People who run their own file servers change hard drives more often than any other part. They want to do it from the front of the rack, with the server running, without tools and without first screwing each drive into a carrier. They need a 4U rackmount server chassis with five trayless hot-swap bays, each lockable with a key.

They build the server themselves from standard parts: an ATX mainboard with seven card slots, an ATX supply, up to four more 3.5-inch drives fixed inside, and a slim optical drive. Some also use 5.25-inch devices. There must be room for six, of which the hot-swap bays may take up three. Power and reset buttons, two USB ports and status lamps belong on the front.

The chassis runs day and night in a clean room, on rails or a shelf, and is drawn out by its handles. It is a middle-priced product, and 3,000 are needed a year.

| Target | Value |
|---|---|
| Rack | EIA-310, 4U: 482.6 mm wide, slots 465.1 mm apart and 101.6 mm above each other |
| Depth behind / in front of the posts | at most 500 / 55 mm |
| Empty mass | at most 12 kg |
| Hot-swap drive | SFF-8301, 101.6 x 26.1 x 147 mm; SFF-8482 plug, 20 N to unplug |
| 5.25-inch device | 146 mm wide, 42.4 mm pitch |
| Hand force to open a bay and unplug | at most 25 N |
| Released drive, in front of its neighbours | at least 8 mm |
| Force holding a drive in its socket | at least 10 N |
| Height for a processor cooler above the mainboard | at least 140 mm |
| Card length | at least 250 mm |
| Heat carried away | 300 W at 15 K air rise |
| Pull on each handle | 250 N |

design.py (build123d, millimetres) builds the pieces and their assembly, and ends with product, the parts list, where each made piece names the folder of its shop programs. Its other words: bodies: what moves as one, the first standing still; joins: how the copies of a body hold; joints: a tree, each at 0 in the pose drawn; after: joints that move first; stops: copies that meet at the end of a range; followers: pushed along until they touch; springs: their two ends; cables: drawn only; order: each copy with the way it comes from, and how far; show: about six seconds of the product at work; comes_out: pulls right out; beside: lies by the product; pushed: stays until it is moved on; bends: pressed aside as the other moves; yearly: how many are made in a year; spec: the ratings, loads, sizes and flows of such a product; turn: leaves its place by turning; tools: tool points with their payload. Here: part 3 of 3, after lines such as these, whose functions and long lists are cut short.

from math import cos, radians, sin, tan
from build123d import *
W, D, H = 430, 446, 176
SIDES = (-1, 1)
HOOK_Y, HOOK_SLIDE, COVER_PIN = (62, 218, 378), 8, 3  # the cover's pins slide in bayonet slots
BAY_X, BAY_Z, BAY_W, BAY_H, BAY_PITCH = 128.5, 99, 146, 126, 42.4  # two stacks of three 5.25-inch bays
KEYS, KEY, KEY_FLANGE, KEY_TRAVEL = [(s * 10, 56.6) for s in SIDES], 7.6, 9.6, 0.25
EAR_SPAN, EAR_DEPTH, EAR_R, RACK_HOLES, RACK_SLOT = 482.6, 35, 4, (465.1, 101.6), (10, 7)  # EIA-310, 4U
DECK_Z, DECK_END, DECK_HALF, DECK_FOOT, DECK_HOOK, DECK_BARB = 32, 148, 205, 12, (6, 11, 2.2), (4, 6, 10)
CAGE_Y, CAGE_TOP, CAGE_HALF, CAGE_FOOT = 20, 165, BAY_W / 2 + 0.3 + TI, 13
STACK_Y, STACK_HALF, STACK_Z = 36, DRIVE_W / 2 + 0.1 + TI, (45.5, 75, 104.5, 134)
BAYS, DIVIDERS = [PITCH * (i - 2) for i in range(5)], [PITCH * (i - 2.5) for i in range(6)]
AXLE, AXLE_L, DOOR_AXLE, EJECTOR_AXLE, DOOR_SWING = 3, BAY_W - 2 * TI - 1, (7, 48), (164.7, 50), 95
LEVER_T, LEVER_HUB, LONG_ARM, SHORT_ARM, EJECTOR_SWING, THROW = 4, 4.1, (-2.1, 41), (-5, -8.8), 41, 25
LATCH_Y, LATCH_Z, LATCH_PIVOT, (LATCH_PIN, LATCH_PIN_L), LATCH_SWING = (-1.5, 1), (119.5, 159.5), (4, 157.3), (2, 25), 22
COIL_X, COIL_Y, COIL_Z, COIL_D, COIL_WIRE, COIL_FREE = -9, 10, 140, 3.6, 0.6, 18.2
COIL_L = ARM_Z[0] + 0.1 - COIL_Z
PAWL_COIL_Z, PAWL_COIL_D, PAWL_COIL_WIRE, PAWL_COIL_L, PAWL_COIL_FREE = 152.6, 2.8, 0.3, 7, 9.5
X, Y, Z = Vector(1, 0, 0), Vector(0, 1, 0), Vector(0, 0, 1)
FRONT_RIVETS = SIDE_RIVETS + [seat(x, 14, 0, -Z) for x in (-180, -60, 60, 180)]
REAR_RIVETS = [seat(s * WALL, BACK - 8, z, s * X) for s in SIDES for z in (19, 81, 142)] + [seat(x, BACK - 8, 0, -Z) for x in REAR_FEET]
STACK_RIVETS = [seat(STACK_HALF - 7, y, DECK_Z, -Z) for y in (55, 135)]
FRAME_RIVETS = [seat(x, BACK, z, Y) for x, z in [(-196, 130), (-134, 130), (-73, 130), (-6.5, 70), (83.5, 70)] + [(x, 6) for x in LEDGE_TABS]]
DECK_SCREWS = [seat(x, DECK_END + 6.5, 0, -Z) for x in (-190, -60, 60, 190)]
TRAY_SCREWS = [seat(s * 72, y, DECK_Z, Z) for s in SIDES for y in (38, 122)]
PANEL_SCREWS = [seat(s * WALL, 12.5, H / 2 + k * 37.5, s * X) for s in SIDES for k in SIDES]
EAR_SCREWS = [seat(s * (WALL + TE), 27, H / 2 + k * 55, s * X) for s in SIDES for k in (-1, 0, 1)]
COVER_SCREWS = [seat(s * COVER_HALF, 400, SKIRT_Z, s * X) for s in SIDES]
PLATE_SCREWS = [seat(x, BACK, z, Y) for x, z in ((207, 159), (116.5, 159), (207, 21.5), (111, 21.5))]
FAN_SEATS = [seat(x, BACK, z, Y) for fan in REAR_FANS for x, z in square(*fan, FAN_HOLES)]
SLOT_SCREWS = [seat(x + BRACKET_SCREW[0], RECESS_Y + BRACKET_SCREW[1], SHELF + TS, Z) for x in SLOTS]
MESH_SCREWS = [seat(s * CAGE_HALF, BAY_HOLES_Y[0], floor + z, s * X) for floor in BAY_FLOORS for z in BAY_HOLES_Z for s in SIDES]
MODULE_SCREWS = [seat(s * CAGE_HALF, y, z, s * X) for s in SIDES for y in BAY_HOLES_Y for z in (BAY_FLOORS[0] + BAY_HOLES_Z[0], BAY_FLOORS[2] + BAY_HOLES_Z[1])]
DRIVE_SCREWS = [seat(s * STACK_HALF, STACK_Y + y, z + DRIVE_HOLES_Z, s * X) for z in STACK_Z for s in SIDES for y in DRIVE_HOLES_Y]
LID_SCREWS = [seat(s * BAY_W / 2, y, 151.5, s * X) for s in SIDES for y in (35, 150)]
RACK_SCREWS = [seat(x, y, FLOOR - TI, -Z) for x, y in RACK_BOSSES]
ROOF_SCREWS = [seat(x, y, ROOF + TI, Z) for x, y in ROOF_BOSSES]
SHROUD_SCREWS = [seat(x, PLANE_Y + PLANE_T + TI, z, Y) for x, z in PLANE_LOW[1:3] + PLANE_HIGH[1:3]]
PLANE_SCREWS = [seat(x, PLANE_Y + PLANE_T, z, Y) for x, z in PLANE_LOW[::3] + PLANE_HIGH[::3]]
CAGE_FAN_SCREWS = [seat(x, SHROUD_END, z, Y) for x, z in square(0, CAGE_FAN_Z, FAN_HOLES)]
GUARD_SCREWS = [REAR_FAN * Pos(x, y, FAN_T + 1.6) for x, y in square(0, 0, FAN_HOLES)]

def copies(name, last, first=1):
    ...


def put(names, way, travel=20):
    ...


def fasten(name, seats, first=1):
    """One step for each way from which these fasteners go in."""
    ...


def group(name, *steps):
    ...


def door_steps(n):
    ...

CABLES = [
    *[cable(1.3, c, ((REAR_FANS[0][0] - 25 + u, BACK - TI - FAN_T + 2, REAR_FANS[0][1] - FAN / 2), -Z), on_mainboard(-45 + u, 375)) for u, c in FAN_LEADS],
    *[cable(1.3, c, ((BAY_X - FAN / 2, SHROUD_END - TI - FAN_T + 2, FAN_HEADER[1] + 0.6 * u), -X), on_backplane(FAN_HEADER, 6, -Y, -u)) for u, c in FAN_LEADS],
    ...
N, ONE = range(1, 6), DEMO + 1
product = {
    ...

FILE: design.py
    "springs": [spring for n, x in zip(N, BAYS) for spring in (
        {"copy": f"Latch spring-{n}", "from": [f"door {n}", [BAY_X + x + COIL_X, COIL_Y, COIL_Z]], "to": [f"latch {n}", [BAY_X + x + COIL_X, COIL_Y, COIL_Z + COIL_L]]},
        {"copy": f"Pawl spring-{n}", "from": [f"latch {n}", [BAY_X + x, LATCH_Y[1], PAWL_COIL_Z]], "to": [f"pawl {n}", [BAY_X + x, LATCH_Y[1] + PAWL_COIL_L, PAWL_COIL_Z]]})],
    "cables": CABLES,
    "beside": ["Key-1"],
    "order": [
        {"put": ["Tub-1"]}, put(copies("Board standoff", 9), Z), put(copies("Switch standoff", 2), -X),

        group("rear", "Rear wall-1", put("Slot frame-1", -Y), *fasten("Frame rivet", FRAME_RIVETS), put("Supply plate-1", -Y), *fasten("Plate screw", PLATE_SCREWS)),
        put("@rear", Y, 30), *fasten("Case rivet", REAR_RIVETS, len(FRONT_RIVETS) + 1),
        put("Front wall-1", -Y, 40), *fasten("Case rivet", FRONT_RIVETS),
        group("panel", "Front panel-1", put(copies("Control standoff", 2), -Y), put("Overlay-1", -Y)),
        put("@panel", -Y, 30), *fasten("Panel screw", PANEL_SCREWS),
        group("controls", "Control board-1", *[put([f"USB socket-{n}", f"USB tongue-{n}"], -Y) for n in (1, 2)], *[put([f"Switch-{n}", f"Switch stem-{n}"], -Y) for n in (1, 2)],
              put(copies("LED", 4), -Y), put(copies("Button", 2), -Y)),
        {"put": ["@controls"], "path": [[0, 30, 0], [0, 0, 150]]}, put(copies("Control screw", 2), Y),
        {"put": copies("Slot cover", 7), "path": [[0, 0, 3], [0, -6, 0], [0, 0, 20], [0, -14, 0], [0, 0, 160]]}, *fasten("Slot screw", SLOT_SCREWS),
        {"put": ["Mainboard-1"], "path": [[0, -12, 0], [8, 0, 0], [0, -20, 0], [0, 0, 180]]}, put(copies("Board screw", 9), Z),
        group("deck", "Slim tray-1", put("Slim blank-1", -Y, 40), put("Deck-1", Z, 40), *fasten("Deck screw", TRAY_SCREWS, 5)),
        {"put": ["@deck"], "path": [[0, 22.5, 0], [0, 0, 190]]}, *fasten("Deck screw", DECK_SCREWS),
        *[step for n in N for step in door_steps(n)],

        # The lower rack lies upside down until the shell shuts its rods and light pipes in
        group("rack", "Lower rack-1", put(copies("Light pipe", 5), -Z), put(copies("Push rod", 5), -Z), put(copies("Ejector", 5), Z), put("Axle-2", X, 150),
              *[put(f"@door {n}", Z, 30) for n in N], put("Axle-1", X, 150)),
        group("lid", "Shell lid-1", put("Upper rack-1", -Y, 175), *fasten("Rack screw", ROOF_SCREWS, 5)),
        group("backplane", "Backplane-1", put(copies("Drive socket", 5), -Y)),
        group("shroud", "Fan shroud-1", put(["Fan-2", "Fan rotor-2"], -Y, 40), *fasten("Fan screw", CAGE_FAN_SCREWS, 9)),
        group("module", "@rack", put("Shell-1", -Z, 130), *fasten("Rack screw", RACK_SCREWS), put("Drive-1", Z, 110), put("@lid", Z), *fasten("Module screw", LID_SCREWS),
              put("@backplane", Y), *fasten("Backplane screw", PLANE_SCREWS), put("@shroud", Y), *fasten("Backplane screw", SHROUD_SCREWS, 5)),
        group("right cage", "Bay cage-2", put("@module", Y, 160), *fasten("Module screw", MODULE_SCREWS, 5)),
        group("left cage", "Bay cage-1", *[put(c, -Y, 40) for c in copies("Mesh cover", 3)], *fasten("Mesh screw", MESH_SCREWS)),
        group("middle cage", "Drive cage-1", put("Drive cage side-1", X), *fasten("Frame rivet", STACK_RIVETS, len(FRAME_RIVETS) + 1), put("Drive-2", Y, 120), *fasten("Drive screw", DRIVE_SCREWS[-4:])),
        # A cage comes off its barbs only by tipping, which its hanger prevents
        *[{"put": [f"@{name} cage"], "turn": {"at": [0, y, DECK_Z], "axis": [1, 0, 0], "angle": 1}, "path": [[0, 26, 0], [0, 0, 160]]} for name, y in (("left", CAGE_Y), ("right", CAGE_Y), ("middle", STACK_Y))],
        *[step for n in (1, 2, 3) for step in (group(f"hanger {n}", f"Hanger-{n}", put(copies("Grommet", 2 * n, 2 * n - 1), Z)), put(f"@hanger {n}", Z))],
        put(copies("Hanger screw", 6), Z), put(copies("Shoulder screw", 6), Z),
        group("rear fan", "Fan-1", put("Fan rotor-1", -Y, 30), put("Fan guard-1", -Y), *fasten("Fan screw", GUARD_SCREWS, 5)),
        {"put": ["@rear fan"], "path": [[0, -15, 0], [0, 0, 100]]}, *fasten("Fan screw", FAN_SEATS[:4]),
        {"put": ["Cover switch-1", "Cover switch plunger-1"], "path": [[10, 0, 0], [0, 0, 40]]}, put(copies("Switch screw", 2), X),
        {"put": ["Power supply-1"], "path": [[0, -12, 0], [0, 0, 180]]}, put(copies("Supply screw", 4), Y),
        *[step for n, s in zip((1, 2), SIDES) for step in (
            group(f"ear {n}", f"Ear-{n}", put(f"Handle-{n}", -Y), put(copies("Handle screw", 2 * n, 2 * n - 1), Y)), put(f"@ear {n}", s * X))],
        *fasten("Ear screw", EAR_SCREWS),
        group("cover", "Cover-1", put(copies("Cover pin", 3), X), put(copies("Cover pin", 6, 4), -X)),
        {"put": ["@cover"], "path": [[0, HOOK_SLIDE, 0], [0, 0, 20]]}, *fasten("Cover screw", COVER_SCREWS),
        put("Key-1", Z),
    ],
    "show": [
        {"move": {"power": KEY_TRAVEL}, "seconds": 0.3}, {"move": {"power": 0}, "light": True, "seconds": 0.3},
        {"move": {f"lock {ONE}": 90}, "seconds": 0.5}, {"move": {f"lock {ONE}": 0}, "seconds": 0.5},
        {"move": {f"latch {ONE}": LATCH_SWING}, "seconds": 0.6},
        {"move": {f"door {ONE}": DOOR_SWING, "rear fan": 720, "cage fan": 720}, "seconds": 2},
        {"move": {"drive": 120, f"latch {ONE}": 0, "rear fan": 1440, "cage fan": 1440}, "seconds": 2}],
    "spec": {
        "size": [EAR_SPAN, None, H],
        "mates": [["Ear-2", "rack 19 4U"], ["Lower rack-1", "drive 3.5 bay"], ["Drive-1", "drive 3.5"], ["Rear wall-1", "fan 80 seat"], ["Slot cover-1", "PCIe bracket"]],
        "swap": {"pull": [0, -1, 0], "grip": "Drive-1", "release": f"latch {ONE}", "tools": False},
        "volts": 12,
        "work": [{"drive": f"door {ONE}", "by": "finger", "out": "drive", "travel": THROW, "newtons": 20}],
        "loads": [{"on": "Handle-1", "newtons": 250, "way": [0, -1, 0]}],
        "air": {"in": [0, -1, 0], "watts": 300, "rise": 15},
    },
}
